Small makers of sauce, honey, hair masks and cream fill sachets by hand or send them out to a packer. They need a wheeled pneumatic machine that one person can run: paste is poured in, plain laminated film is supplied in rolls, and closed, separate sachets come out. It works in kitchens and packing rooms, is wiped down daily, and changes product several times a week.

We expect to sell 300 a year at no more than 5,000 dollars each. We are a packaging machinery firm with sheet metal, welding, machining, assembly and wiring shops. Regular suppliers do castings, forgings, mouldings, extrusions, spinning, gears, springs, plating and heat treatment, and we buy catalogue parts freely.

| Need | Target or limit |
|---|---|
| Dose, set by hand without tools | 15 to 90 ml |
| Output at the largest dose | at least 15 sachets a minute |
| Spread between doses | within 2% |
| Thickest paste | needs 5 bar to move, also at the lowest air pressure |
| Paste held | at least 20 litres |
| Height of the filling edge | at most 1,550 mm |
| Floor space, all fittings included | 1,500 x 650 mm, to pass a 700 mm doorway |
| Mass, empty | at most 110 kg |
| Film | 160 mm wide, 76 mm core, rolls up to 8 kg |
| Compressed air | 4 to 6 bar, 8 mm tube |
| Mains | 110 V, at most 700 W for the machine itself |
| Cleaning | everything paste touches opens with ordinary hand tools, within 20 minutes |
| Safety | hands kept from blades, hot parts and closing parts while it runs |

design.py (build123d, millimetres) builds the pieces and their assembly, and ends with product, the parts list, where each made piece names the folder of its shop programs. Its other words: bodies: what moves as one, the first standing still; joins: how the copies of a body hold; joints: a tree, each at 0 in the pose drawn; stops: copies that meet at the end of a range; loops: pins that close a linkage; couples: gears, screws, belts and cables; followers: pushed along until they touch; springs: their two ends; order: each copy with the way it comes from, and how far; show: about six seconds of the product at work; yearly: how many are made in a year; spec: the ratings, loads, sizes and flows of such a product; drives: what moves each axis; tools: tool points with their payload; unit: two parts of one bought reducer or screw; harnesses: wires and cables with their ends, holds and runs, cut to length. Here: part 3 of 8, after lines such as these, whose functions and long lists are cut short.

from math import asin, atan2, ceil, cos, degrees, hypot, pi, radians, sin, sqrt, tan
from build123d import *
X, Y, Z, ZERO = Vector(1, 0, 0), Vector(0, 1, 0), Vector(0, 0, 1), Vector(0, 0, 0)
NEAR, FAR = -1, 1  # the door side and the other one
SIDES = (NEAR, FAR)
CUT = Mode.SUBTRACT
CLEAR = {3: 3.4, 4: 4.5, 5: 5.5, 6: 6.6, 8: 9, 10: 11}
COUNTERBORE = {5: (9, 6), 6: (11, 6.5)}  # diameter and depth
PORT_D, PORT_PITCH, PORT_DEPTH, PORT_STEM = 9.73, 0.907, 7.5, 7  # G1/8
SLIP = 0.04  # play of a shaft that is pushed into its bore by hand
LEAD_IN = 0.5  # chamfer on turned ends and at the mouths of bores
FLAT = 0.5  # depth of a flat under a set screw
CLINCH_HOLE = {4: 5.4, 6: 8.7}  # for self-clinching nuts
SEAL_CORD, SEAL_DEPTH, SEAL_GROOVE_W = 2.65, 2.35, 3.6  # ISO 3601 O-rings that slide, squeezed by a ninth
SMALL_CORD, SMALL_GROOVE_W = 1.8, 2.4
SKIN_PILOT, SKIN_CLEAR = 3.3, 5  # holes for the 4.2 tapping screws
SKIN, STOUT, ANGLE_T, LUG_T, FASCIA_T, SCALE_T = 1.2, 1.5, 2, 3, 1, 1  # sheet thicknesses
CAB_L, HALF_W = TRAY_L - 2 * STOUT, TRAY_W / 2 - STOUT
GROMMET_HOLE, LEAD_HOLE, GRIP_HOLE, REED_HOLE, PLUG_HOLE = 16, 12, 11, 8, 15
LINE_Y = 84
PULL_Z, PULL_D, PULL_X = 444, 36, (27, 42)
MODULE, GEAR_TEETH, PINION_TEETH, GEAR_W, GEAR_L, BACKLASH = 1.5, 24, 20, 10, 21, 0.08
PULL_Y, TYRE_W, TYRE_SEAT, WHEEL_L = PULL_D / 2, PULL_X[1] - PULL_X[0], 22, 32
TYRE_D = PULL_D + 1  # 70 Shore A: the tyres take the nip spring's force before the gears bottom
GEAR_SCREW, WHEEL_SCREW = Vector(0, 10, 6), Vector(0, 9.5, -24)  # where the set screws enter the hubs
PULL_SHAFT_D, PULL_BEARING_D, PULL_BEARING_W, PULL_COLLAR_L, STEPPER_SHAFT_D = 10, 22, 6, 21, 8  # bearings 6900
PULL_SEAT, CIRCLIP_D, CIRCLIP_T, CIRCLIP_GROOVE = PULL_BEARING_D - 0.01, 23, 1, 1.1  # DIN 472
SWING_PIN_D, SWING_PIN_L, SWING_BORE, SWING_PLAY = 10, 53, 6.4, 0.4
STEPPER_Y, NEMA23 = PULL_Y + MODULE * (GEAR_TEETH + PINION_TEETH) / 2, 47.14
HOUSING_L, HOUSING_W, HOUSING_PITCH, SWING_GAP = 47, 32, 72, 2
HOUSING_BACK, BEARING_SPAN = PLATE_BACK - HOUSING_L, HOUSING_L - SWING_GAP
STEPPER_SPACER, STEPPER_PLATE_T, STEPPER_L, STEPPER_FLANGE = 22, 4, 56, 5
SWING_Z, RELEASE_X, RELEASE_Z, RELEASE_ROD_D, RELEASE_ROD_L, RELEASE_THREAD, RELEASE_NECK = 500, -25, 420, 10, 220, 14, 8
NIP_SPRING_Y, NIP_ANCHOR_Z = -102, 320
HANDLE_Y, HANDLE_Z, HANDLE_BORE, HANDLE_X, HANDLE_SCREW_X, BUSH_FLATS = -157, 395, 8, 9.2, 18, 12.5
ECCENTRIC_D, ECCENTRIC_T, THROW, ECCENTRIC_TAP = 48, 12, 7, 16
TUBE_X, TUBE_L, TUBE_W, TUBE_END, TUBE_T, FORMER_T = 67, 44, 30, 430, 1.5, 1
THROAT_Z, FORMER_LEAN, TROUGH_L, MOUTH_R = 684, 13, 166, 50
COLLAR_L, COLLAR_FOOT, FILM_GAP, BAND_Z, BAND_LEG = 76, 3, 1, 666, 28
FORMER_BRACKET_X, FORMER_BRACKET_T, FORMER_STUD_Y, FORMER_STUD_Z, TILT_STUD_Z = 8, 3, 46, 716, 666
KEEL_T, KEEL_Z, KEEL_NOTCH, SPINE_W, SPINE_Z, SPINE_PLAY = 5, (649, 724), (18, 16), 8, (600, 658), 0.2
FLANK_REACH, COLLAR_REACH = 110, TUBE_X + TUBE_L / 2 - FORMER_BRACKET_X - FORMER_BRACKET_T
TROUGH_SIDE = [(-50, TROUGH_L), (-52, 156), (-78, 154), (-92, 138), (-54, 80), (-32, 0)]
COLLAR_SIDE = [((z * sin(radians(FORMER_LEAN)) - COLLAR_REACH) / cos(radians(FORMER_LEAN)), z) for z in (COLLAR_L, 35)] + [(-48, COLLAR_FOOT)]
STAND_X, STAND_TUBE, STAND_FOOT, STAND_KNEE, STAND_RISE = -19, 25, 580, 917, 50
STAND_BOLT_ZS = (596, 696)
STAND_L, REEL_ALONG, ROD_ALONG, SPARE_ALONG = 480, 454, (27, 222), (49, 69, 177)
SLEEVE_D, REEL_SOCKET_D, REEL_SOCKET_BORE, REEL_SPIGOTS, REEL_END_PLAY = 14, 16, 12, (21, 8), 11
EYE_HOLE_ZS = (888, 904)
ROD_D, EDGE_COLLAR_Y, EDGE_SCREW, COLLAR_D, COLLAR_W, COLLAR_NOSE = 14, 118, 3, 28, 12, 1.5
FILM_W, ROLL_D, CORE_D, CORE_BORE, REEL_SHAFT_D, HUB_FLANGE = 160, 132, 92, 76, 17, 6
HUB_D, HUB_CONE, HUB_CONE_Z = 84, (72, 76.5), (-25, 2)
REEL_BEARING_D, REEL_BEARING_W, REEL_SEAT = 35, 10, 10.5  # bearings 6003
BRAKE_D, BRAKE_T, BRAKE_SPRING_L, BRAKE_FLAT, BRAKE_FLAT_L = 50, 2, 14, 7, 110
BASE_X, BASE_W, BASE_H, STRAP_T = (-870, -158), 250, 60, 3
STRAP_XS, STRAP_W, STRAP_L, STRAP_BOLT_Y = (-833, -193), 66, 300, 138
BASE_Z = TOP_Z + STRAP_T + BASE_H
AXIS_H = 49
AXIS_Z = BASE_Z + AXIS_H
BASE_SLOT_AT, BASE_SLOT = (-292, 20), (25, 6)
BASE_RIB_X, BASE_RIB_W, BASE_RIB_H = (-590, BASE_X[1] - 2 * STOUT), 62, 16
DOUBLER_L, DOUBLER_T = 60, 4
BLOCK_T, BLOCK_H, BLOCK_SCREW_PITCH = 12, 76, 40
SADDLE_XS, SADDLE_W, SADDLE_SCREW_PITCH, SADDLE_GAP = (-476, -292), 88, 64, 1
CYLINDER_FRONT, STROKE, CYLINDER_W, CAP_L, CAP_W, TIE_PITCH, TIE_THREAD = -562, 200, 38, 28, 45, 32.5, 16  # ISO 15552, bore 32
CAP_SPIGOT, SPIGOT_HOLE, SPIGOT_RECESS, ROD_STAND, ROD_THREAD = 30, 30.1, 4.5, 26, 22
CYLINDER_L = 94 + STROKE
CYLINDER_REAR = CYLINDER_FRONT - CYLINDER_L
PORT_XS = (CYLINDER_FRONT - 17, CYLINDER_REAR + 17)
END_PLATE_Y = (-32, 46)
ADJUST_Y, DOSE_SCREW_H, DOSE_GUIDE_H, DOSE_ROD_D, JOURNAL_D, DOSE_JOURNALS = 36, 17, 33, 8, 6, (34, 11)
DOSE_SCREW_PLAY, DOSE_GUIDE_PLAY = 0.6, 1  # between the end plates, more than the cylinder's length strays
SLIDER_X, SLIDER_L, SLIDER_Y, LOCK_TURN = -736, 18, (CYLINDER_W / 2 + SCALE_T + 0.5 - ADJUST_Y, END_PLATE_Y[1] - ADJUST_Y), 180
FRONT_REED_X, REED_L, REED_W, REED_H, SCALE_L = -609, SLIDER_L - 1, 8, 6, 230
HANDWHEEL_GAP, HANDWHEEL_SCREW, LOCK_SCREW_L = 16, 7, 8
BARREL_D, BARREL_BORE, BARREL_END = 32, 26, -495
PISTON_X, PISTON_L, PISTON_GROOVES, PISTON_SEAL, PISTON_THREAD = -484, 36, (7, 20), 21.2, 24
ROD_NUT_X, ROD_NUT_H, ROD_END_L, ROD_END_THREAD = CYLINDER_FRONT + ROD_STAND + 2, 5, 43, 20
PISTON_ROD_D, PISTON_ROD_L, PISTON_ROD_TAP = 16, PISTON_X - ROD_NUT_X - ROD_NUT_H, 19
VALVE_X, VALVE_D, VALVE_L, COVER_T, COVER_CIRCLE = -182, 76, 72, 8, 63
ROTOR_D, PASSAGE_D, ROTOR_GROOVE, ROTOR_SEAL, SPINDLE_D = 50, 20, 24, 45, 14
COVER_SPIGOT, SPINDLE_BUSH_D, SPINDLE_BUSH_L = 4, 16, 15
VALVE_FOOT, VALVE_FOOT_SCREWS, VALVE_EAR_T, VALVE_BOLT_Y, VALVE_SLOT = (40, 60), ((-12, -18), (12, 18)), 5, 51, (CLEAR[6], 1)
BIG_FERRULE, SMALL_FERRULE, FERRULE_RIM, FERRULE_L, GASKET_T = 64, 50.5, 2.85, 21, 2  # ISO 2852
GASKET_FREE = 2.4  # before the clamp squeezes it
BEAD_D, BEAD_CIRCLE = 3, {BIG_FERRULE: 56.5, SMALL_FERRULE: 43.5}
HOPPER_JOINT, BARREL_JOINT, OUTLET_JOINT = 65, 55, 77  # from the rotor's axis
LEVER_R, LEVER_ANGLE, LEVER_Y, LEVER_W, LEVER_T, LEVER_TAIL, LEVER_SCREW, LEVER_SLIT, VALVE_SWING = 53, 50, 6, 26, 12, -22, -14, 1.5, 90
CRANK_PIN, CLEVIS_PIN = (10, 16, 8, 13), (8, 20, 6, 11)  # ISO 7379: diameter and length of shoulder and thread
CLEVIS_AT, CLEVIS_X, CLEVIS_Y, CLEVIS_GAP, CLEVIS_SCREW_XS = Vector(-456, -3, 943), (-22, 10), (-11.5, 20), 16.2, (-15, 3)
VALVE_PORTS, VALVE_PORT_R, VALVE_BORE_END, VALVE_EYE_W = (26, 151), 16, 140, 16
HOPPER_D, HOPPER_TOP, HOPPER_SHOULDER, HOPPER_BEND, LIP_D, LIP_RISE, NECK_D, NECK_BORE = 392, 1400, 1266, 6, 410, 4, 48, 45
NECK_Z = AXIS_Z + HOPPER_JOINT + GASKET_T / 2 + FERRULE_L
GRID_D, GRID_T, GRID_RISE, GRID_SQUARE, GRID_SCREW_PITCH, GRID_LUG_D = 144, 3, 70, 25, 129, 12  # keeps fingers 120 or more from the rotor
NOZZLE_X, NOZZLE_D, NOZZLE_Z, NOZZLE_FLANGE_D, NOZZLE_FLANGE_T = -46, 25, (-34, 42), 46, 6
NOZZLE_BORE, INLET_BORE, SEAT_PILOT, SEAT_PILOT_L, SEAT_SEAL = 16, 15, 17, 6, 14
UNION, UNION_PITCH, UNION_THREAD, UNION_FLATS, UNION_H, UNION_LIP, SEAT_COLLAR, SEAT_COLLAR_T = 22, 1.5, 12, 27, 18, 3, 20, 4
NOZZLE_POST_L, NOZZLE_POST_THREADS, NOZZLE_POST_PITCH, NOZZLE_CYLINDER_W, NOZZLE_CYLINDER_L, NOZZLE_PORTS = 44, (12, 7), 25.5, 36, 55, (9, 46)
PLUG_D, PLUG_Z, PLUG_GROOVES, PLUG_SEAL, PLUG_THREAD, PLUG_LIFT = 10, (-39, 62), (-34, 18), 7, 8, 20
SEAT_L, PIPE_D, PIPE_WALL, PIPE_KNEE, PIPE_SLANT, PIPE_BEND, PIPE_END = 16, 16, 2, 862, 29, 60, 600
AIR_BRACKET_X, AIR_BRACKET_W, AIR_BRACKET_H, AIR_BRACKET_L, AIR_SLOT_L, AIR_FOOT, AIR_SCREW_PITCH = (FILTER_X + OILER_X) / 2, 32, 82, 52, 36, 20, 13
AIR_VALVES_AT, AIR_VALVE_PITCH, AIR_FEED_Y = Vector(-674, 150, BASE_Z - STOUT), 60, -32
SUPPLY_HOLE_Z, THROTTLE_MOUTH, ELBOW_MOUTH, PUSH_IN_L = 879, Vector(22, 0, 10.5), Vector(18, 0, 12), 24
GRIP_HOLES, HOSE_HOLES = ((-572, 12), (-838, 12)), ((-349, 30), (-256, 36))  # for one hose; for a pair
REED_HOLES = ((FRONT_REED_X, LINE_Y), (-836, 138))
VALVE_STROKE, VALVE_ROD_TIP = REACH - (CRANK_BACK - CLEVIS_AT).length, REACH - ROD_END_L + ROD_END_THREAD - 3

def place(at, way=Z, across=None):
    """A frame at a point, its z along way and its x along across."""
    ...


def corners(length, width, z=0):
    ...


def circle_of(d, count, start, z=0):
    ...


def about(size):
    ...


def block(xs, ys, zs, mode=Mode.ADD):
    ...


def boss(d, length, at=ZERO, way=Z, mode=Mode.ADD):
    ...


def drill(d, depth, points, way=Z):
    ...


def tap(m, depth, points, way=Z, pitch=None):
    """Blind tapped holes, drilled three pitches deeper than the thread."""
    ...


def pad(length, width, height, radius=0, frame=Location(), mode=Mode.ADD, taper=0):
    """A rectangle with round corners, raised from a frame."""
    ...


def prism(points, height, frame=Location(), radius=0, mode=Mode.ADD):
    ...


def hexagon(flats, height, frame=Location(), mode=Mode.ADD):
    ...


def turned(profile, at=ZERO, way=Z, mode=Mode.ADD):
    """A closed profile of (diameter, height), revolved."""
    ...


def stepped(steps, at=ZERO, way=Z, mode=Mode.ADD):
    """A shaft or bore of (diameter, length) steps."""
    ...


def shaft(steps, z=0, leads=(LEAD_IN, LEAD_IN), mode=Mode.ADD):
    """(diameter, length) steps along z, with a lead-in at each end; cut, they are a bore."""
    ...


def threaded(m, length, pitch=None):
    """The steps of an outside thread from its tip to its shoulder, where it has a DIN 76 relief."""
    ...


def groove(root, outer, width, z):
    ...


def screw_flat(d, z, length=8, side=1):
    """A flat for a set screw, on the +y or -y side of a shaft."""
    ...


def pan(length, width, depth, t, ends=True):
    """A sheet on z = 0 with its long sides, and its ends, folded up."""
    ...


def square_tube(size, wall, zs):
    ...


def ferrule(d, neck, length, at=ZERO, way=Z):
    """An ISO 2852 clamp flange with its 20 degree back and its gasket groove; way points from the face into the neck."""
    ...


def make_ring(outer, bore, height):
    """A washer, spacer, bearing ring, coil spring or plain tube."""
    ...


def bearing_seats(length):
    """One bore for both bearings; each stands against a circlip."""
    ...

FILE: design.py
def make_circlip():  # DIN 472
    with BuildPart() as circlip:
        with BuildSketch():
            Circle(CIRCLIP_D / 2)
            with Locations((0.5, 0)):
                Circle(CIRCLIP_D / 2 - 2, mode=CUT)
            with PolarLocations(CIRCLIP_D / 2 - 2.1, 2, -28, 112):
                Circle(2)
                Circle(1, mode=CUT)
            Rectangle(CIRCLIP_D, 6, align=(Align.MIN, Align.CENTER), mode=CUT)
        extrude(amount=CIRCLIP_T)
    return circlip.part


def make_pull_housing():
    with BuildPart() as housing:
        pad(HOUSING_W, HOUSING_PITCH + 16, HOUSING_L)
        bearing_seats(HOUSING_L)
        drill(CLEAR[6], HOUSING_L, [(0, v) for v in about(HOUSING_PITCH)])
    return housing.part


def make_swing_block():
    with BuildPart() as swing:
        block(about(HOUSING_W), (RELEASE_Z - PULL_Z - 10, SWING_Z - PULL_Z + 12), (0, BEARING_SPAN))
        bearing_seats(BEARING_SPAN)
        drill(SWING_PIN_D, BEARING_SPAN, [(0, SWING_Z - PULL_Z)])
        tap(8, RELEASE_THREAD + 2, [(-HOUSING_W / 2, RELEASE_Z - PULL_Z, RELEASE_X - HOUSING_BACK)], X)
    return swing.part


def make_swing_pin():
    """A hollow pivot that its screw clamps to the plate; the swing block keeps its end play under the head."""
    journal = HOUSING_L + SWING_PLAY
    with BuildPart() as pin:
        shaft([(SWING_PIN_D - 0.05, journal), (15, SWING_PIN_L - journal)], leads=(0.3, LEAD_IN))
        Hole(SWING_BORE / 2)
    return pin.part


def make_pull_shaft():
    """From the gear's end to the wheel's, with a flat for each set screw."""
    length, hub_seat = PULL_X[1] - HOUSING_BACK, PULL_SHAFT_D - 0.02
    with BuildPart() as spindle:
        shaft([(hub_seat, GEAR_L + BEARING_SPAN), (13, PULL_COLLAR_L), (hub_seat, length - BEARING_SPAN - PULL_COLLAR_L)], -GEAR_L)
        turned([(0, -1), (hub_seat, -1), (PULL_SHAFT_D, 0), (PULL_SHAFT_D, BEARING_SPAN), (0, BEARING_SPAN)])  # seat of the bearings 6900
        for z in (-GEAR_SCREW.Z, length + WHEEL_SCREW.Z):
            screw_flat(PULL_SHAFT_D, z)
    return spindle.part


def make_gear(teeth, bore):
    """An involute spur gear, 20 degrees, its hub on z = 0 with a set screw from +y."""
    pitch_r = MODULE * teeth / 2
    base_r, root_r, tip_r = pitch_r * cos(radians(20)), pitch_r - 1.25 * MODULE, pitch_r + MODULE

    def flank(r, side):
        roll = sqrt(max((r / base_r) ** 2 - 1, 0))
        angle = (pi * MODULE / 2 - BACKLASH) / (2 * pitch_r) + tan(radians(20)) - radians(20) - roll + atan2(roll, 1)
        return r * cos(angle), side * r * sin(angle)

    with BuildSketch() as tooth:
        with BuildLine():
            for s in SIDES:
                Spline(*[flank(base_r + (tip_r - base_r) * k / 5, s) for k in range(6)])
            Polyline(flank(base_r, -1), flank(root_r - 0.5, -1), flank(root_r - 0.5, 1), flank(base_r, 1))
            ThreePointArc(flank(tip_r, -1), (tip_r, 0), flank(tip_r, 1))
        make_face()
    with BuildPart() as gear:
        with BuildSketch(Plane.XY.offset(GEAR_L - GEAR_W)):
            Circle(root_r)
            with PolarLocations(0, teeth, 90 / teeth):
                add(tooth.sketch)
        extrude(amount=GEAR_W)
        stepped([(13, 1), (2 * GEAR_SCREW.Y, GEAR_W)])
        shaft([(bore, GEAR_L)], mode=CUT)
        drill(4, GEAR_SCREW.Y, [GEAR_SCREW], -Y)
    return gear.part


def make_pull_gear():
    return make_gear(GEAR_TEETH, PULL_SHAFT_D)


def make_pinion():
    return make_gear(PINION_TEETH, STEPPER_SHAFT_D)


def make_stepper_plate():
    offset = PULL_Y - STEPPER_Y
    with BuildPart() as plate:
        pad(76, HOUSING_PITCH + 18, STEPPER_PLATE_T, 4, Pos(-6, 0))
        drill(38.2, STEPPER_PLATE_T, [ZERO])  # NEMA 23
        drill(4, STEPPER_PLATE_T, corners(NEMA23, NEMA23))
        drill(CLEAR[6], STEPPER_PLATE_T, [(offset, v) for v in about(HOUSING_PITCH)])
    return plate.part


def make_stepper_case():  # NEMA 23
    with BuildPart() as case:
        pad(56.4, 56.4, STEPPER_L, 4, Pos(0, 0, -STEPPER_L))
        for spot in corners(NEMA23 + 3, NEMA23 + 3, -STEPPER_L):
            pad(13, 13, STEPPER_L - STEPPER_FLANGE, 3, Pos(spot), CUT)
        boss(38.1, 1.6)
        drill(5, STEPPER_FLANGE, corners(NEMA23, NEMA23), -Z)
        stepped([(8.1, 11.6), (26, 36)], (0, 0, 1.6), -Z, CUT)
    return case.part


def make_stepper_shaft():
    with BuildPart() as rotor:
        stepped([(25, 35.8), (STEPPER_SHAFT_D, 34.1)], (0, 0, -45.9))
        screw_flat(STEPPER_SHAFT_D, 17, 16)
    return rotor.part


def make_wheel_hub():
    """Its front face is z = 0."""
    with BuildPart() as hub:
        shaft([(2 * WHEEL_SCREW.Y, WHEEL_L - TYRE_W), (TYRE_SEAT, TYRE_W)], -WHEEL_L, (LEAD_IN, 0))
        shaft([(PULL_SHAFT_D, WHEEL_L)], -WHEEL_L, mode=CUT)
        drill(4, 9, [WHEEL_SCREW], -Y)
    return hub.part


def make_wheel_tyre():
    with BuildPart() as tyre:
        shaft([(TYRE_D, TYRE_W)], -TYRE_W, (1.5, 1.5))
        Hole(TYRE_SEAT / 2)
    return tyre.part


def make_release_rod():
    with BuildPart() as rod:
        shaft([*threaded(8, RELEASE_THREAD), (RELEASE_ROD_D, RELEASE_ROD_L)], -RELEASE_THREAD, (0.8, LEAD_IN))
        groove(RELEASE_NECK, RELEASE_ROD_D, 3, -NIP_SPRING_Y - PULL_Y - HOUSING_W / 2)
    return rod.part


def make_handle_bush():
    """Two flats on its thread key it in the panel."""
    length, top = -RELEASE_X - ECCENTRIC_T / 2 - 0.2, HANDLE_X - 0.2
    with BuildPart() as bush:
        turned([(HANDLE_BORE, -length), (12.6, -length), (14, 0.7 - length), (14, 0), (30, 0), (30, 2), (20, top), (HANDLE_BORE, top)])
        for s in SIDES:
            block((s * BUSH_FLATS / 2, s * 8), about(14), (-length, 0), CUT)
    return bush.part


def make_handle_spindle():
    with BuildPart() as spindle:
        shaft([(HANDLE_BORE - SLIP, 32 - RELEASE_X)], RELEASE_X - ECCENTRIC_T / 2)
        for z in (RELEASE_X, HANDLE_SCREW_X):
            screw_flat(HANDLE_BORE, z, side=-1)
    return spindle.part


def make_eccentric():  # the rod rests on its flat while the wheels are open
    with BuildPart() as eccentric:
        boss(ECCENTRIC_D, ECCENTRIC_T, (0, -THROW, -ECCENTRIC_T / 2))
        block(about(30), (-40, 0.8 - THROW - ECCENTRIC_D / 2), about(ECCENTRIC_T), CUT)
        Hole(HANDLE_BORE / 2)
        drill(5, ECCENTRIC_TAP, [ZERO], -Y)
        drill(CLEAR[5], 20, [Y * -ECCENTRIC_TAP], -Y)
    return eccentric.part


def make_release_handle():
    with BuildPart() as handle:
        boss(18, 26)
        prism([(-7, 0), (-5, -58), (5, -58), (7, 0)], 4, Pos(0, 0, 21), 3)
        drill(HANDLE_BORE, 17, [ZERO])
        drill(5, 9, [Z * (HANDLE_SCREW_X - HANDLE_X)], -Y)
    return handle.part


# ---------------------------------------------------------------- former

def u_solid(offset, zs, mode=Mode.ADD):
    """What the film wraps, grown by offset: a half cone whose ridge is the z axis, and two flat flanks."""
    sections = []
    for z in zs:
        centre = TUBE_W / 2 + (MOUTH_R - TUBE_W / 2) * z / TROUGH_L
        r = centre + offset
        with BuildSketch(Plane.XY.offset(z)) as section:
            with BuildLine():
                ThreePointArc((-centre, -r), (offset, 0), (-centre, r))
                Polyline((-centre, r), (-FLANK_REACH, r), (-FLANK_REACH, -r), (-centre, -r))
            make_face()
        sections.append(section.sketch.face())
    loft(sections, ruled=True, mode=mode)


def u_shell(out, side):
    """A sheet round the film's path, out from the trough's face, trimmed to a side view."""
    length = max(z for _, z in side)
    u_solid(out, (0, length))
    u_solid(out - FORMER_T, (0, length), CUT)
    prism([(5, side[-1][1]), (5, length), *side], 3 * MOUTH_R, place((0, 1.5 * MOUTH_R, 0), -Y), mode=Mode.INTERSECT)


def make_former_trough():
    with BuildPart() as trough:
        u_shell(0, TROUGH_SIDE)
    return trough.part


def make_former_collar():
    with BuildPart() as collar:
        u_shell(FILM_GAP + FORMER_T, COLLAR_SIDE)
    return collar.part


def make_former_tube():
    """Rolled to an oval; its top is cut square to the leaning trough, and its seam opens there for the keel's spine."""
    with BuildPart() as tube:
        for wall, mode in ((0, Mode.ADD), (TUBE_T, CUT)):
            pad(TUBE_L - 2 * wall, TUBE_W - 2 * wall, THROAT_Z - TUBE_END + 1, TUBE_W / 2, mode=mode)
        split(bisect_by=Plane(Pos(TUBE_L / 2, 0, THROAT_Z - TUBE_END) * Rot(0, -FORMER_LEAN, 0)), keep=Keep.BOTTOM)
        block((-TUBE_L, 0), about(KEEL_T + SPINE_PLAY), (SPINE_Z[0] - TUBE_END, THROAT_Z - TUBE_END), CUT)
    return tube.part


def make_former_band():
    """A U under the collar that lays the film onto the tube; its origin is the middle of the tube's front round."""
    with BuildPart() as band:
        for gap, mode in ((FILM_GAP + FORMER_T, Mode.ADD), (FILM_GAP, CUT)):
            pad(2 * (BAND_LEG + gap) + TUBE_W, TUBE_W + 2 * gap, COLLAR_L, TUBE_W, Pos(-BAND_LEG, 0), mode)
        split(bisect_by=Plane.YZ.offset(-BAND_LEG))
        split(bisect_by=Plane(Pos(TUBE_W / 2, 0, THROAT_Z - BAND_Z) * Rot(0, -FORMER_LEAN, 0)).offset(COLLAR_FOOT), keep=Keep.BOTTOM)
    return band.part


def make_former_keel():
    """A gusset over the bracket's whole height, notched for the tilt nut, that carries the tube between the film's two edges."""
    reach = TUBE_X - TUBE_L / 2 - FORMER_BRACKET_X - FORMER_BRACKET_T
    (low, high), side = KEEL_Z, place((0, KEEL_T / 2, -FORMER_STUD_Z), -Y)
    with BuildPart() as keel:
        with BuildSketch(Plane(side)) as outline:
            Polygon((0, high), (0, low), (reach, low), (reach, SPINE_Z[0]), *[(reach + SPINE_W, z) for z in SPINE_Z], (KEEL_T, high), align=None)
            fillet(outline.vertices().sort_by_distance((reach, low))[0], KEEL_T / 2)
        extrude(amount=KEEL_T)
        pad(2 * KEEL_NOTCH[0], KEEL_NOTCH[1], KEEL_T, 5, side * Pos(0, TILT_STUD_Z), CUT)
    return keel.part


def make_former_bracket():
    """It stands far enough behind the trough's ridge for both edges of the film to pass."""
    drop = TILT_STUD_Z - FORMER_STUD_Z
    half = [(FORMER_STUD_Y + 12, 10), (FORMER_STUD_Y + 12, -14), (16, -14), (9, KEEL_Z[0] - FORMER_STUD_Z - 2)]
    with BuildPart() as bracket:
        prism(half + [(-u, v) for u, v in reversed(half)], FORMER_BRACKET_T, radius=3)
        drill(CLEAR[8], FORMER_BRACKET_T, [(s * FORMER_STUD_Y, 0) for s in SIDES])
        drill(CLEAR[5], FORMER_BRACKET_T, [(0, drop)])
    return bracket.part


# ---------------------------------------------------------------- film stand

STAND_MITRE = (90 - STAND_RISE) / 2


def make_stand_post(s):
    """Its mitred top is the origin; the far one is drilled for a print-mark eye."""
    bolts = [(0, -s * STAND_TUBE / 2, z - STAND_KNEE) for z in STAND_BOLT_ZS]
    with BuildPart() as post:
        square_tube(STAND_TUBE, STOUT, (STAND_FOOT - STAND_KNEE, STAND_TUBE))
        split(bisect_by=Plane(Rot(0, STAND_MITRE, 0)), keep=Keep.BOTTOM)
        drill(CLEAR[8], STAND_TUBE, bolts, Y * s)
        drill(SLEEVE_D + 0.2, STOUT, bolts, Y * s)
        if s == FAR:
            drill(4, STOUT, [(0, -STAND_TUBE / 2, z - STAND_KNEE) for z in EYE_HOLE_ZS], Y)
    return post.part


def make_stand_arm(s):
    """The reel's shaft lies in the inner wall of the near arm, and in a socket of the far one, where it is bolted."""
    inner = -s * STAND_TUBE / 2
    bolts, reel = [(0, inner, z) for z in ROD_ALONG], [(0, inner, REEL_ALONG)]
    with BuildPart() as arm:
        square_tube(STAND_TUBE, STOUT, (-STAND_TUBE, STAND_L))
        split(bisect_by=Plane(Rot(0, -STAND_MITRE, 0)), keep=Keep.TOP)
        drill(CLEAR[8], STAND_TUBE, bolts + reel * (s == FAR), Y * s)
        drill(SLEEVE_D + 0.2, STOUT, bolts, Y * s)
        drill((REEL_SOCKET_D if s == FAR else REEL_SOCKET_BORE) + 0.2, STOUT, reel, Y * s)
        drill(7, STAND_TUBE, [(0, inner, z) for z in SPARE_ALONG], Y * s)
    return arm.part


def make_stand_sleeve():  # keeps a bolt from crushing the tube
    return make_ring(SLEEVE_D, CLEAR[8], STAND_TUBE - STOUT)


def make_reel_socket():
    length = STAND_TUBE - STOUT
    with BuildPart() as socket:
        boss(REEL_SOCKET_D, length)
        Hole(CLEAR[8] / 2)
        drill(REEL_SOCKET_BORE, REEL_SPIGOTS[1] + 1, [Z * length], -Z)
    return socket.part


def make_stand_cap():
    with BuildPart() as cap:
        pad(STAND_TUBE, STAND_TUBE, STOUT, 2)
    return cap.part


def make_guide_rod():
    with BuildPart() as rod:
        shaft([(ROD_D, 2 * HALF_W)], -HALF_W)
        for s in SIDES:
            tap(8, 18, [(0, 0, s * HALF_W)], Z * -s)
    return rod.part


def make_edge_collar():
    with BuildPart() as collar:
        shaft([(COLLAR_D, COLLAR_W)], -COLLAR_W / 2, (1, 1))
        Hole(ROD_D / 2 + 0.1)
        drill(EDGE_SCREW, COLLAR_D / 2, [ZERO], Y)
    return collar.part


def make_reel_shaft():
    """Unbolted, it still lies on both spigots; pushed toward the near arm, its far end comes free. A flat keys the brake washer."""
    (near, far), spigot = REEL_SPIGOTS, REEL_SOCKET_BORE - 0.3
    with BuildPart() as axle:
        shaft([(spigot, near), (REEL_SHAFT_D - SLIP, 2 * HALF_W - REEL_END_PLAY), (spigot, far)], REEL_END_PLAY - HALF_W - near)
        tap(8, far + 18, [(0, 0, HALF_W + far)], -Z)
        block((-REEL_SHAFT_D, -BRAKE_FLAT), about(REEL_SHAFT_D), (HALF_W - BRAKE_FLAT_L, HALF_W), CUT)
    return axle.part


def make_reel_hub():
    """Its cone wedges into the very edge of the core, at z = 0, and is pulled out by the rim; the seat takes a bearing 6003."""
    seat, (tip, rim) = REEL_BEARING_D - 0.08, HUB_CONE_Z
    with BuildPart() as hub:
        turned([(30, tip), *zip(HUB_CONE, HUB_CONE_Z), (HUB_D, rim), (HUB_D, HUB_FLANGE),
                (seat, HUB_FLANGE), (seat, HUB_FLANGE - REEL_SEAT), (30, HUB_FLANGE - REEL_SEAT)])
    return hub.part


def make_reel_collar():
    """Its nose bears on the inner ring alone."""
    with BuildPart() as collar:
        shaft([(22, COLLAR_NOSE), (COLLAR_D, COLLAR_W)], leads=(0, LEAD_IN))
        shaft([(REEL_SHAFT_D, COLLAR_NOSE + COLLAR_W)], mode=CUT)
        drill(5, COLLAR_D / 2, [(0, 0, COLLAR_NOSE + COLLAR_W / 2)], -X)
    return collar.part

def make_brake_washer():
    with BuildPart() as washer:
        boss(BRAKE_D, BRAKE_T)
        with BuildSketch():
            Circle(REEL_SHAFT_D / 2 + 0.15)
            split(bisect_by=Plane.YZ.offset(-BRAKE_FLAT - 0.15))
        extrude(amount=BRAKE_T, mode=CUT)
    return washer.part


# ---------------------------------------------------------------- filler: base and dosing drive

END_PLATE_XS = (CYLINDER_FRONT + BLOCK_T / 2, CYLINDER_REAR - BLOCK_T / 2)
BASE_FIXINGS = ([(x, LINE_Y + y) for x in END_PLATE_XS + SADDLE_XS for y in about(BLOCK_SCREW_PITCH)]
                + [(CLEVIS_AT.X + x, CLEVIS_AT.Y) for x in CLEVIS_SCREW_XS])
VALVE_FIXINGS = [(VALVE_X, LINE_Y + s * VALVE_BOLT_Y) for s in SIDES]
RIB_FIXINGS = [(x, y) for x, y in BASE_FIXINGS if x > BASE_RIB_X[0] and abs(y - LINE_Y) < BASE_RIB_W / 2]
AIR_VALVE_FIXINGS = [(AIR_VALVES_AT.X + x, AIR_VALVES_AT.Y) for x in about(AIR_VALVE_PITCH)]


def make_filler_base():
    """A pan that stands on its rim."""
    middle = sum(BASE_X) / 2
    with BuildPart() as base:
        pan(BASE_X[1] - BASE_X[0], BASE_W, BASE_H, STOUT)
        for d, spots in ((CLEAR[6], BASE_FIXINGS), (CLINCH_HOLE[6], VALVE_FIXINGS), (CLEAR[4], AIR_VALVE_FIXINGS), (GRIP_HOLE, GRIP_HOLES), (GROMMET_HOLE, HOSE_HOLES), (REED_HOLE, REED_HOLES)):
            drill(d, STOUT, [(x - middle, LINE_Y - y) for x, y in spots])
        pad(*BASE_SLOT, STOUT, BASE_SLOT[1] / 2, Pos(BASE_SLOT_AT[0] - middle, LINE_Y - BASE_SLOT_AT[1]), CUT)
        drill(GRIP_HOLE, STOUT, [(AIR_VALVES_AT.X - middle, BASE_W / 2, BASE_Z - SUPPLY_HOLE_Z)], -Y)
        drill(SKIN_PILOT, STOUT, [(AIR_BRACKET_X + x - middle, BASE_W / 2 - AIR_FOOT) for x in about(AIR_SCREW_PITCH)])
    return base.part


def make_base_rib():  # keeps cylinder, barrel and valve in line under the dosing force
    with BuildPart() as rib:
        pan(BASE_RIB_X[1] - BASE_RIB_X[0], BASE_RIB_W, BASE_RIB_H, STOUT, ends=False)
        drill(CLEAR[6], STOUT, [(x - sum(BASE_RIB_X) / 2, LINE_Y - y) for x, y in RIB_FIXINGS])
    return rib.part


def make_valve_doubler():
    """Leads the hopper's weight and lean into the rib's flanges and the base's end wall; the valve's axis is its origin."""
    with BuildPart() as doubler:
        pad(DOUBLER_L, BASE_RIB_W - 4 * STOUT, DOUBLER_T, 2, Pos(BASE_X[1] - STOUT - DOUBLER_L / 2 - VALVE_X, 0))
    return doubler.part


def make_base_strap():
    with BuildPart() as strap:
        pad(STRAP_W, STRAP_L, STRAP_T, 6)
        for s in SIDES:
            pad(40, 7, STRAP_T, 3.5, Pos(0, s * STRAP_BOLT_Y), CUT)
    return strap.part


def make_end_plate(outward):
    """Carries the drive cylinder, the dose screw and its guide; the counterbores look outward along x."""
    face = X * (outward * BLOCK_T / 2)
    ties = [face + Vector(0, spot.X, AXIS_H + spot.Y) for spot in corners(TIE_PITCH, TIE_PITCH)]
    with BuildPart() as plate:
        block(about(BLOCK_T), END_PLATE_Y, (0, BLOCK_H))
        drill(SPIGOT_HOLE, BLOCK_T if outward > 0 else SPIGOT_RECESS, [Z * AXIS_H - face], X * outward)  # ISO 15552 size 32 mounting
        drill(CLEAR[6], BLOCK_T, ties, X * -outward)
        drill(*COUNTERBORE[6], ties, X * -outward)
        drill(JOURNAL_D, BLOCK_T, [face + Vector(0, ADJUST_Y, z) for z in (DOSE_SCREW_H, DOSE_GUIDE_H)], X * -outward)
        tap(6, 12, [(0, y) for y in about(BLOCK_SCREW_PITCH)])
        if outward < 0:
            drill(4, END_PLATE_Y[1] - ADJUST_Y, [(0, ADJUST_Y, DOSE_GUIDE_H)], Y)
    return plate.part


def make_front_plate():
    return make_end_plate(1)


def make_rear_plate():
    return make_end_plate(-1)


def make_cylinder_tube():
    length = CYLINDER_L - 2 * CAP_L
    with BuildPart() as tube:
        pad(CYLINDER_W, CYLINDER_W, length, 13)
        for turn in (45, -45):
            pad(TIE_PITCH * sqrt(2) + 11, 11, length, 5.5, Rot(0, 0, turn))
        drill(32, length, [ZERO])
    return tube.part


def make_cylinder_cap(rod_hole):
    """Its mounting face is z = 0 and its port looks along -x."""
    with BuildPart() as cap:
        pad(CAP_W, CAP_W, CAP_L, 5, Pos(0, 0, -CAP_L))
        boss(CAP_SPIGOT, 14 if rod_hole else 4)
        drill(6, TIE_THREAD, corners(TIE_PITCH, TIE_PITCH), -Z)
        drill(PORT_D, PORT_DEPTH, [(-CAP_W / 2, 0, PORT_XS[0] - CYLINDER_FRONT)], X)
        if rod_hole:
            Hole(6.03)
    return cap.part


def make_cylinder_rod():
    piston = CYLINDER_L - 2 * CAP_L - STROKE
    with BuildPart() as rod:
        stepped([(31.9, piston), (12, STROKE + CAP_L + ROD_STAND), (10, ROD_THREAD)])
    return rod.part


def make_throttle(tube):
    """A banjo flow control on a G1/8 stem; the tube leaves along x."""
    with BuildPart() as throttle:
        boss(15, 13, (0, 0, 4))
        boss(tube + 5, THROTTLE_MOUTH.X, (0, 0, THROTTLE_MOUTH.Z), X)
        drill(9, 13, [(0, 0, 4)])
        drill(tube, 14, [THROTTLE_MOUTH], -X)
    return throttle.part


def make_throttle_stem():
    with BuildPart() as stem:
        stepped([(PORT_D, PORT_STEM), (13, 4), (9, 13), (4, 13), (8, 3)], Z * -PORT_STEM)
        hexagon(11, 4, Pos(0, 0, 17))
        boss(12, 4, (0, 0, 22))  # knurled lock nut
        with Locations((0, 0, 24)), PolarLocations(6.3, 12):
            Cylinder(0.7, 4, mode=CUT)
    return stem.part


def make_dose_screw():
    rear, front = DOSE_JOURNALS
    with BuildPart() as screw:
        shaft([(JOURNAL_D - SLIP, rear), (DOSE_ROD_D, CYLINDER_L - DOSE_SCREW_PLAY), (JOURNAL_D - SLIP, front)], DOSE_SCREW_PLAY / 2 - rear)
        screw_flat(JOURNAL_D, -HANDWHEEL_GAP - HANDWHEEL_SCREW, 10)
    return screw.part


def make_dose_guide():
    spigot = DOSE_JOURNALS[1]
    with BuildPart() as guide:
        shaft([(JOURNAL_D - SLIP, spigot), (DOSE_ROD_D, CYLINDER_L - DOSE_GUIDE_PLAY), (JOURNAL_D - SLIP, spigot)], DOSE_GUIDE_PLAY / 2 - spigot)
    return guide.part


def make_dose_slider():
    """Runs on the dose screw, which is its origin, and holds the rear reed switch against the cylinder. A screw locks it on the guide."""
    (nose, back), reed, guide = SLIDER_Y, AXIS_H - DOSE_SCREW_H, DOSE_GUIDE_H - DOSE_SCREW_H
    foot, top = -8, reed + 11
    with BuildPart() as slider:
        prism([(foot, foot), (back, foot), (back, top), (nose, top), (nose, reed - REED_H)], SLIDER_L, place(X * (-SLIDER_L / 2), X))
        for d, z in ((DOSE_ROD_D, 0), (DOSE_ROD_D + 0.1, guide)):
            drill(d, SLIDER_L, [(-SLIDER_L / 2, 0, z)], X)
        block(about(SLIDER_L), (nose, nose + REED_W), (reed - REED_H / 2, reed + REED_H / 2), CUT)
        drill(4, top - reed, [(0, nose + REED_W / 2, reed)])
        drill(4, back, [Z * guide], Y)
    return slider.part


def make_reed_switch():
    with BuildPart() as reed:
        pad(REED_L, REED_W, REED_H, 1)
    return reed.part


def make_lock_screw():
    """A knurled thumb screw; its tip is the origin."""
    with BuildPart() as screw:
        stepped([(3, 0.5), (4, LOCK_SCREW_L - 0.5), (12, 6)])
        with Locations((0, 0, LOCK_SCREW_L + 3)), PolarLocations(6.3, 12):
            Cylinder(0.7, 6, mode=CUT)
    return screw.part


def scale_ticks():
    """Place and length of a tick for each 5 ml, and a long one for each 10."""
    step = 5000 / (pi * BARREL_BORE ** 2 / 4)
    zero = FRONT_REED_X - (CYLINDER_FRONT + CYLINDER_REAR) / 2 + SLIDER_L / 2
    return [(k * step - zero, 3 if k % 2 else 6) for k in range(21)]


def make_dose_scale():
    with BuildPart() as scale_strip:
        pad(SCALE_L, 10, SCALE_T, 1)
        for x, length in scale_ticks():
            pad(0.2, length, 0.3, 0, Pos(x, 0, SCALE_T - 0.3), CUT)
    return scale_strip.part


def make_handwheel():
    with BuildPart() as wheel:
        turned([(0, 18), (JOURNAL_D, 18), (JOURNAL_D, 0), (20, 0), (22, 13), (56, 13), (58, 15), (58, 29), (56, 31), (46, 31), (44, 27), (0, 27)])
        with Locations((0, 0, 22)), PolarLocations(29.3, 36):
            Cylinder(1, 18, mode=CUT)
        turned([(0, 27), (11, 27), (14, 52), (11, 55), (0, 55)], (0, 19, 0))
        drill(4, 12, [Z * HANDWHEEL_SCREW], -Y)
    return wheel.part


def make_saddle():
    with BuildPart() as saddle:
        block(about(BLOCK_T), about(SADDLE_W), (0, AXIS_H - SADDLE_GAP / 2))
        drill(BARREL_D, BLOCK_T, [(-BLOCK_T / 2, 0, AXIS_H)], X)
        tap(6, 12, [(0, y) for y in about(BLOCK_SCREW_PITCH)])
        tap(5, 12, [(0, y, AXIS_H - SADDLE_GAP / 2) for y in about(SADDLE_SCREW_PITCH)], -Z)
    return saddle.part


def make_saddle_cap():
    screws = [(0, y, BLOCK_H - AXIS_H) for y in about(SADDLE_SCREW_PITCH)]
    with BuildPart() as cap:
        block(about(BLOCK_T), about(SADDLE_W), (SADDLE_GAP / 2, BLOCK_H - AXIS_H))
        drill(BARREL_D, BLOCK_T, [(-BLOCK_T / 2, 0, 0)], X)
        drill(CLEAR[5], BLOCK_H - AXIS_H, screws, -Z)
        drill(*COUNTERBORE[5], screws, -Z)
    return cap.part


BARREL_FACE = VALVE_X - BARREL_JOINT - GASKET_T / 2


def make_barrel():
    length = BARREL_FACE - FERRULE_L - BARREL_END
    with BuildPart() as barrel:
        turned([(BARREL_BORE + 2, 0), (BARREL_D, 0), (BARREL_D, length), (BARREL_BORE, length), (BARREL_BORE, 3)])
    return barrel.part


def make_barrel_ferrule():
    with BuildPart() as end:
        ferrule(BIG_FERRULE, BARREL_D, FERRULE_L)
        drill(BARREL_BORE, FERRULE_L, [ZERO])
    return end.part


def make_piston():
    with BuildPart() as piston:
        shaft([(BARREL_BORE - 0.2, PISTON_L)], leads=(1, 1))
        for z in PISTON_GROOVES:
            groove(BARREL_BORE - 2 * SEAL_DEPTH, BARREL_BORE, SEAL_GROOVE_W, z)
        tap(10, PISTON_THREAD + 1, [ZERO])
    return piston.part


def make_piston_rod():
    with BuildPart() as rod:
        shaft([(PISTON_ROD_D, PISTON_ROD_L), *reversed(threaded(10, PISTON_THREAD))], leads=(LEAD_IN, 1))
        tap(10, PISTON_ROD_TAP, [ZERO], pitch=1.25)
        for s in SIDES:
            block((s * 7, s * 9), about(PISTON_ROD_D), (0, 10), CUT)
    return rod.part


# ---------------------------------------------------------------- filler: rotary valve and hopper

VALVE_NECKS = ((Z, HOPPER_JOINT, BIG_FERRULE, 38, NECK_BORE), (-X, BARREL_JOINT, BIG_FERRULE, 32, BARREL_BORE),
               (X, OUTLET_JOINT, SMALL_FERRULE, 26, PASSAGE_D + 1))  # way, joint, flange, neck, mouth
VALVE_PAD, VALVE_PAD_Z = (38, 52), -VALVE_D / 2 - 1
COVER_NECK = LINE_Y - VALVE_L / 2 - LEVER_Y - LEVER_T - 1
COVER_SPOTS = [Vector(spot.X, 0, spot.Y) for spot in circle_of(COVER_CIRCLE, 3, 90)]


def valve_outside():
    """A drum on a pad, with three flanged necks that are blended into it."""
    with BuildPart() as casting:
        boss(VALVE_D, VALVE_L, (0, -VALVE_L / 2, 0), Y)
        pad(*VALVE_PAD, 12, 4, Pos(0, 0, VALVE_PAD_Z))
        fillet(casting.faces().sort_by(SortBy.AREA)[-1].inner_wires()[0].edges(), 0.8)
        for way, joint, d, neck, _ in VALVE_NECKS:
            ferrule(d, neck, joint - GASKET_T / 2, way * (joint - GASKET_T / 2), -way)
            fillet([edge for edge in casting.edges().filter_by(GeomType.CIRCLE) if round(2 * edge.radius) == neck], 2)
        fillet([edge for edge in casting.edges().filter_by(GeomType.BSPLINE) if edge.center().Z > -VALVE_D / 4], 2)
    return casting.part


def valve_port(way, joint, mouth, beyond=0, mode=Mode.ADD):
    face = joint - GASKET_T / 2
    turned(list(dict.fromkeys([(0, -beyond), (mouth, -beyond), (mouth, 0), (PASSAGE_D, (mouth - PASSAGE_D) / 2), (PASSAGE_D, face), (0, face)])), way * face, -way, mode)


def make_valve_body():
    with BuildPart() as body:
        add(valve_outside())
        for way, joint, _, _, mouth in VALVE_NECKS:
            valve_port(way, joint, mouth, mode=CUT)
        drill(ROTOR_D, VALVE_L, [(0, -VALVE_L / 2, 0)], Y)
        for s in SIDES:
            turned([(0, 0), (ROTOR_D + 2, 0), (ROTOR_D, tan(radians(60))), (0, tan(radians(60)))], Y * (s * VALVE_L / 2), Y * -s, CUT)  # 30 degree lead-in for the seals
            tap(5, 10, [spot + Y * (s * VALVE_L / 2) for spot in COVER_SPOTS], Y * -s)
        tap(6, 10.2, [(x, y, VALVE_PAD_Z) for x, y in VALVE_FOOT_SCREWS])
    return body.part


def make_rotor():
    """A T passage: through from the hopper, its branch to the barrel. The spindle points along z. Hard chrome keeps it from galling."""
    spindle, length = LINE_Y - LEVER_Y, VALVE_L - COVER_SPIGOT - 0.4
    with BuildPart() as rotor:
        shaft([(ROTOR_D - 2 * SLIP, length), (SPINDLE_D - 0.06, spindle + VALVE_L / 2 - 0.2 - length)], 0.2 - VALVE_L / 2, (1, LEAD_IN))
        for s in SIDES:
            groove(ROTOR_D - 2 * SEAL_DEPTH, ROTOR_D, SEAL_GROOVE_W, s * ROTOR_GROOVE)
        drill(PASSAGE_D, ROTOR_D, [(0, -ROTOR_D / 2, 0)], Y)
        drill(PASSAGE_D - 1, ROTOR_D / 2, [ZERO], -X)
        drill(3, 3, [(0, 0, spindle)], -Z)
        pad(SPINDLE_D, 4 * FLAT, LEVER_T - 3, 0, Rot(0, 0, LEVER_ANGLE) * Pos(0, -SPINDLE_D / 2, spindle - LEVER_T + 1.5), CUT)
    return rotor.part


def make_valve_cover(gland):
    """The gland is centred in the rotor's bore, and its bush takes the lever's side load."""
    with BuildPart() as cover:
        boss(VALVE_D, COVER_T)
        chamfer(cover.edges().sort_by(Axis.Z)[-1], 1)
        drill(CLEAR[5], COVER_T, circle_of(COVER_CIRCLE, 3, 0))
        if gland:
            shaft([(ROTOR_D - 0.02, COVER_SPIGOT), (28, COVER_NECK)], -COVER_SPIGOT, (LEAD_IN, 0))
            shaft([(SPINDLE_D + 0.5, COVER_SPIGOT + COVER_NECK - SPINDLE_BUSH_L), (SPINDLE_BUSH_D, SPINDLE_BUSH_L)], -COVER_SPIGOT, mode=CUT)
    return cover.part


def make_valve_lever():
    with BuildPart() as lever:
        block((LEVER_TAIL, LEVER_R + 13), about(LEVER_W), (0, LEVER_T))
        chamfer(lever.edges().filter_by(Axis.Z).group_by(Axis.X)[-1], 7)
        drill(SPINDLE_D, LEVER_T, [ZERO])
        drill(8, LEVER_T, [(LEVER_R, 0)])
        block((LEVER_TAIL, 0), about(LEVER_SLIT), (0, LEVER_T), CUT)
        drill(5, LEVER_W, [(LEVER_SCREW, LEVER_W / 2, LEVER_T / 2)], -Y)
        drill(CLEAR[5], LEVER_W / 2, [(LEVER_SCREW, LEVER_W / 2, LEVER_T / 2)], -Y)
        drill(6, LEVER_W / 2, [(0, 0, LEVER_T / 2)], -Y)
    return lever.part


def make_shoulder_screw(d, length, m, thread):
    with BuildPart() as screw:
        stepped([(m, thread), (d - 0.04, length), (1.6 * d, 0.7 * d)], (0, 0, -length - thread))
        hexagon(d / 2, d, Pos(0, 0, 0.3 * d), CUT)
    return screw.part


def make_clevis():
    """The valve cylinder's pivot is the origin."""
    foot = BASE_Z - CLEVIS_AT.Z
    with BuildPart() as clevis:
        block(CLEVIS_X, CLEVIS_Y, (foot, 12))
        fillet(clevis.edges().filter_by(Axis.Y).group_by(Axis.Z)[-1], 10)
        block(CLEVIS_X, about(CLEVIS_GAP), (-18, 12), CUT)
        stepped([(CLEVIS_PIN[0], -CLEVIS_Y[0]), (CLEVIS_PIN[2], CLEVIS_Y[1])], Y * CLEVIS_Y[0], Y, CUT)
        tap(6, 12.5, [(x, 0, foot) for x in CLEVIS_SCREW_XS])
    return clevis.part


def make_valve_cylinder():
    """ISO 6432, bore 25: its eye is the origin, and the ports look along -x."""
    with BuildPart() as case:
        stepped([(34, 24), (31, 101), (34, 25), (22, 24)], (0, 0, 14))
        pad(20, 30, VALVE_EYE_W, 9, place((0, -VALVE_EYE_W / 2, 5), Y))
        drill(CLEVIS_PIN[0], VALVE_EYE_W, [Y * (-VALVE_EYE_W / 2)], Y)
        stepped([(25, 95), (10.06, 52)], (0, 0, VALVE_BORE_END - 95), mode=CUT)
        for z in VALVE_PORTS:
            stepped([(14, 1), (PORT_D, PORT_DEPTH)], (-VALVE_PORT_R - 1, 0, z), X, CUT)
    return case.part


def make_valve_cylinder_rod():
    with BuildPart() as rod:
        stepped([(24.9, 20), (10, VALVE_ROD_TIP - VALVE_BORE_END)], (0, 0, VALVE_BORE_END - 20))
    return rod.part


def make_rod_end():
    with BuildPart() as end:
        stepped([(15, 1.75), (28, 10.5), (15, 1.75)], (0, -7, 0), Y)
        turned([(0, -ROD_END_L), (18, -ROD_END_L), (18, -36), (15, -35), (15, -16), (10, -11), (0, -11)])
        drill(10, 14, [(0, -7, 0)], Y)
        drill(10, ROD_END_THREAD, [Z * -ROD_END_L])
    return end.part


def make_valve_foot():
    """It stays on the valve. Its ears are slotted to the rear, so that the valve slides off once two bolts are slack."""
    (length, width), (slot, slot_end) = VALVE_FOOT, VALVE_SLOT
    with BuildPart() as foot:
        pad(length, 2 * (VALVE_BOLT_Y + 9), VALVE_EAR_T)
        chamfer(foot.edges().filter_by(Axis.Z), 2)
        pad(length, width, AXIS_H + VALVE_PAD_Z)
        drill(CLEAR[6], AXIS_H, VALVE_FOOT_SCREWS)
        drill(*COUNTERBORE[6], VALVE_FOOT_SCREWS)
        for s in SIDES:
            pad(length + slot, slot, VALVE_EAR_T, slot / 2, Pos(slot_end - length / 2, s * VALVE_BOLT_Y), CUT)
    return foot.part


def make_gasket(d, bore):
    with BuildPart() as gasket:
        Cylinder(d / 2, GASKET_FREE)
        with Locations(*[Z * z for z in about(GASKET_T)]):
            Torus(BEAD_CIRCLE[d] / 2, BEAD_D / 2 - 0.2)
        Hole(bore / 2)
    return gasket.part


def make_clamp_half(d, wing_nut):
    """Half of a hinged ISO 2852 clamp, on the +y side: hinge at -x, swing bolt at +x."""
    rim = GASKET_T / 2 + FERRULE_RIM
    lip, lug = rim + 4 * tan(radians(20)), d / 2 + 12
    with BuildPart() as clamp:
        pad(16, 18, 12, 6, Pos(-d / 2 - 6, 0, -6))
        pad(20, 16, 12, 3, Pos(lug - 3, 0, -6))
        boss(5, 15, (-d / 2 - 9, 4, -7.5))
        turned([(0, -7), (d + 6, -7), (d + 9, -5), (d + 9, 5), (d + 6, 7), (0, 7)])
        turned([(0, -7), (d - 8, -7), (d - 8, -lip), (d, -rim), (d + 1, -rim), (d + 1, rim), (d, rim), (d - 8, lip), (d - 8, 7), (0, 7)], mode=CUT)
        split(bisect_by=Plane.XZ, keep=Keep.BOTTOM)
        if wing_nut:
            stepped([(13, 4), (10, 10)], (lug, 8, 0), Y)
            prism([(lug - 6, 18), (lug + 6, 18), (lug + 13, 38), (lug - 13, 38)], 5, Pos(0, 0, -2.5), 3)
            drill(10, 5, [(lug, 31, -2.5)])
    return clamp.part


def make_hopper_ferrule():
    with BuildPart() as neck:
        ferrule(BIG_FERRULE, NECK_D, FERRULE_L)
        drill(NECK_BORE, FERRULE_L, [ZERO])
    return neck.part


def hopper_wall():
    """The inside of the hopper, from the hole in its neck to its flared lip."""
    bore, top = HOPPER_D / 2 - SKIN, HOPPER_TOP - NECK_Z
    with BuildLine() as wall:
        Line((NECK_BORE / 2, SKIN), (NECK_D / 2, SKIN))
        FilletPolyline((NECK_D / 2, SKIN), (bore, HOPPER_SHOULDER - NECK_Z), (bore, top - LIP_RISE), (LIP_D / 2, top), radius=HOPPER_BEND)
    return wall.wire()


def make_hopper():
    wall = hopper_wall()
    with BuildPart() as hopper:
        with BuildSketch(Plane.XZ):
            with BuildLine():
                add(wall)
                offset(amount=SKIN, side=Side.RIGHT)
            make_face()
        revolve(axis=Axis.Z)
    return hopper.part


def make_hopper_grid():
    """Its squares are wider than the rotor's passages."""
    rows = (-45, -15, 15, 45)
    with BuildPart() as grid:
        boss(GRID_D, GRID_T)
        for x, y in [(x, y) for x in rows for y in rows if abs(x) + abs(y) < 90]:
            pad(GRID_SQUARE, GRID_SQUARE, GRID_T, 3, Pos(x, y), CUT)
        drill(18, GRID_T, corners(82, 82))
        drill(CLEAR[5], GRID_T, [(x, 0) for x in about(GRID_SCREW_PITCH)])
    return grid.part


def make_grid_lug():
    """A post that stands on the hopper's cone; it shares the hopper's origin."""
    shoulder = HOPPER_SHOULDER - NECK_Z
    with BuildPart() as lug:
        boss(GRID_LUG_D, GRID_RISE, (GRID_SCREW_PITCH / 2, 0, 0))
        turned([(0, SKIN), (NECK_D, SKIN), (HOPPER_D - 2 * SKIN, shoulder), (0, shoulder)], mode=Mode.INTERSECT)
        tap(5, 8, [(GRID_SCREW_PITCH / 2, 0, GRID_RISE)], -Z)
    return lug.part


# ---------------------------------------------------------------- filler: nozzle

NOZZLE_FACE = VALVE_X + OUTLET_JOINT + GASKET_T / 2
SEAT_Z = AXIS_Z + NOZZLE_Z[0]


def make_nozzle_body():
    bottom, top = NOZZLE_Z
    with BuildPart() as body:
        shaft([*threaded(UNION, UNION_THREAD + 1, UNION_PITCH), (NOZZLE_D, top - bottom - UNION_THREAD - 1 - NOZZLE_FLANGE_T), (NOZZLE_FLANGE_D, NOZZLE_FLANGE_T)], bottom, (1, LEAD_IN))
        shaft([(PLUG_D, top)], leads=(0, 1), mode=CUT)
        turned([(0, bottom), (NOZZLE_BORE, bottom), (NOZZLE_BORE, 10), (0, 10 + NOZZLE_BORE / 2 * tan(radians(20)))], mode=CUT)
        shaft([(SEAT_PILOT, SEAT_PILOT_L + 0.2)], bottom, (LEAD_IN, 0), CUT)
        drill(INLET_BORE, NOZZLE_D, [ZERO], -X)
        drill(CLEAR[4], NOZZLE_FLANGE_T, corners(NOZZLE_POST_PITCH, NOZZLE_POST_PITCH, top), -Z)
    return body.part


def make_nozzle_inlet():
    length = NOZZLE_X - NOZZLE_FACE
    with BuildPart() as inlet:
        ferrule(SMALL_FERRULE, 21, length)
        drill(INLET_BORE, length, [ZERO])
        drill(NOZZLE_D, 30, [(0, -15, length)], Y)
    return inlet.part


def make_nozzle_plug():
    bottom, top = PLUG_Z
    with BuildPart() as plug:
        shaft([(PLUG_D - 2 * SLIP, top - bottom), *reversed(threaded(5, PLUG_THREAD))], bottom, (1.5, LEAD_IN))
        for z in PLUG_GROOVES:
            groove(PLUG_SEAL, PLUG_D, SMALL_GROOVE_W, z)
    return plug.part


def make_nozzle_post():
    lower, upper = NOZZLE_POST_THREADS
    with BuildPart() as post:
        shaft([*threaded(4, lower), (6, NOZZLE_POST_L), *reversed(threaded(4, upper))], -lower)
    return post.part


def make_nozzle_cylinder():
    with BuildPart() as case:
        pad(NOZZLE_CYLINDER_W, NOZZLE_CYLINDER_W, NOZZLE_CYLINDER_L, 4)
        for turn in (0, 180, 270):
            for y in (-6, 6):
                pad(5, 4, NOZZLE_CYLINDER_L, 0, Rot(0, 0, turn) * Pos(NOZZLE_CYLINDER_W / 2, y), CUT)
        stepped([(8.06, 12), (20, PLUG_LIFT + 11)], mode=CUT)
        drill(4, 9, corners(NOZZLE_POST_PITCH, NOZZLE_POST_PITCH))
        drill(5, 5, [(0, NOZZLE_CYLINDER_W / 2, z) for z in NOZZLE_PORTS], -Y)
    return case.part


def make_nozzle_cylinder_rod():
    with BuildPart() as rod:
        stepped([(8, NOZZLE_Z[1] + NOZZLE_POST_L - PLUG_Z[1] + 12), (19.9, 11)])
        drill(5, 9, [ZERO])
    return rod.part


def make_elbow():
    """A push-in elbow on an M5 stem; the tube leaves along x."""
    with BuildPart() as elbow:
        stepped([(5, 4), (9, 5), (10, 13)], (0, 0, -4))
        boss(11, ELBOW_MOUTH.X, (0, 0, ELBOW_MOUTH.Z), X)
        drill(6, 12, [ELBOW_MOUTH], -X)
    return elbow.part


def make_nozzle_seat():
    """Its pilot centres it under the plug and carries the seal; the union nut draws its collar hard against the body."""
    with BuildPart() as seat:
        shaft([(PIPE_D, SEAT_L - SEAT_COLLAR_T), (SEAT_COLLAR, SEAT_COLLAR_T), (SEAT_PILOT - SLIP, SEAT_PILOT_L)], -SEAT_L, (0, LEAD_IN))
        groove(SEAT_SEAL, SEAT_PILOT, SMALL_GROOVE_W, SEAT_PILOT_L / 2)
        turned([(0, SEAT_PILOT_L), (13, SEAT_PILOT_L), (PLUG_D, SEAT_PILOT_L - 4), (PLUG_D, -SEAT_L), (0, -SEAT_L)], mode=CUT)
    return seat.part


def make_union_nut():
    with BuildPart() as nut:
        hexagon(UNION_FLATS, UNION_H)
        stepped([(PIPE_D + 0.5, UNION_LIP), (UNION - UNION_PITCH, UNION_H - UNION_LIP - UNION_THREAD), (UNION, UNION_THREAD)], mode=CUT)
    return nut.part


def make_fill_pipe():
    top, run = SEAT_Z - SEAT_L, TUBE_X - NOZZLE_X
    with BuildPart() as pipe:
        with BuildLine(Plane.XZ) as path:
            FilletPolyline((0, 0), (0, PIPE_KNEE - top), (run, PIPE_KNEE - top - run / tan(radians(PIPE_SLANT))), (run, PIPE_END - top), radius=PIPE_BEND)
        with BuildSketch():
            Circle(PIPE_D / 2)
            Circle(PIPE_D / 2 - PIPE_WALL, mode=CUT)
        sweep(path=path.line)
    return pipe.part
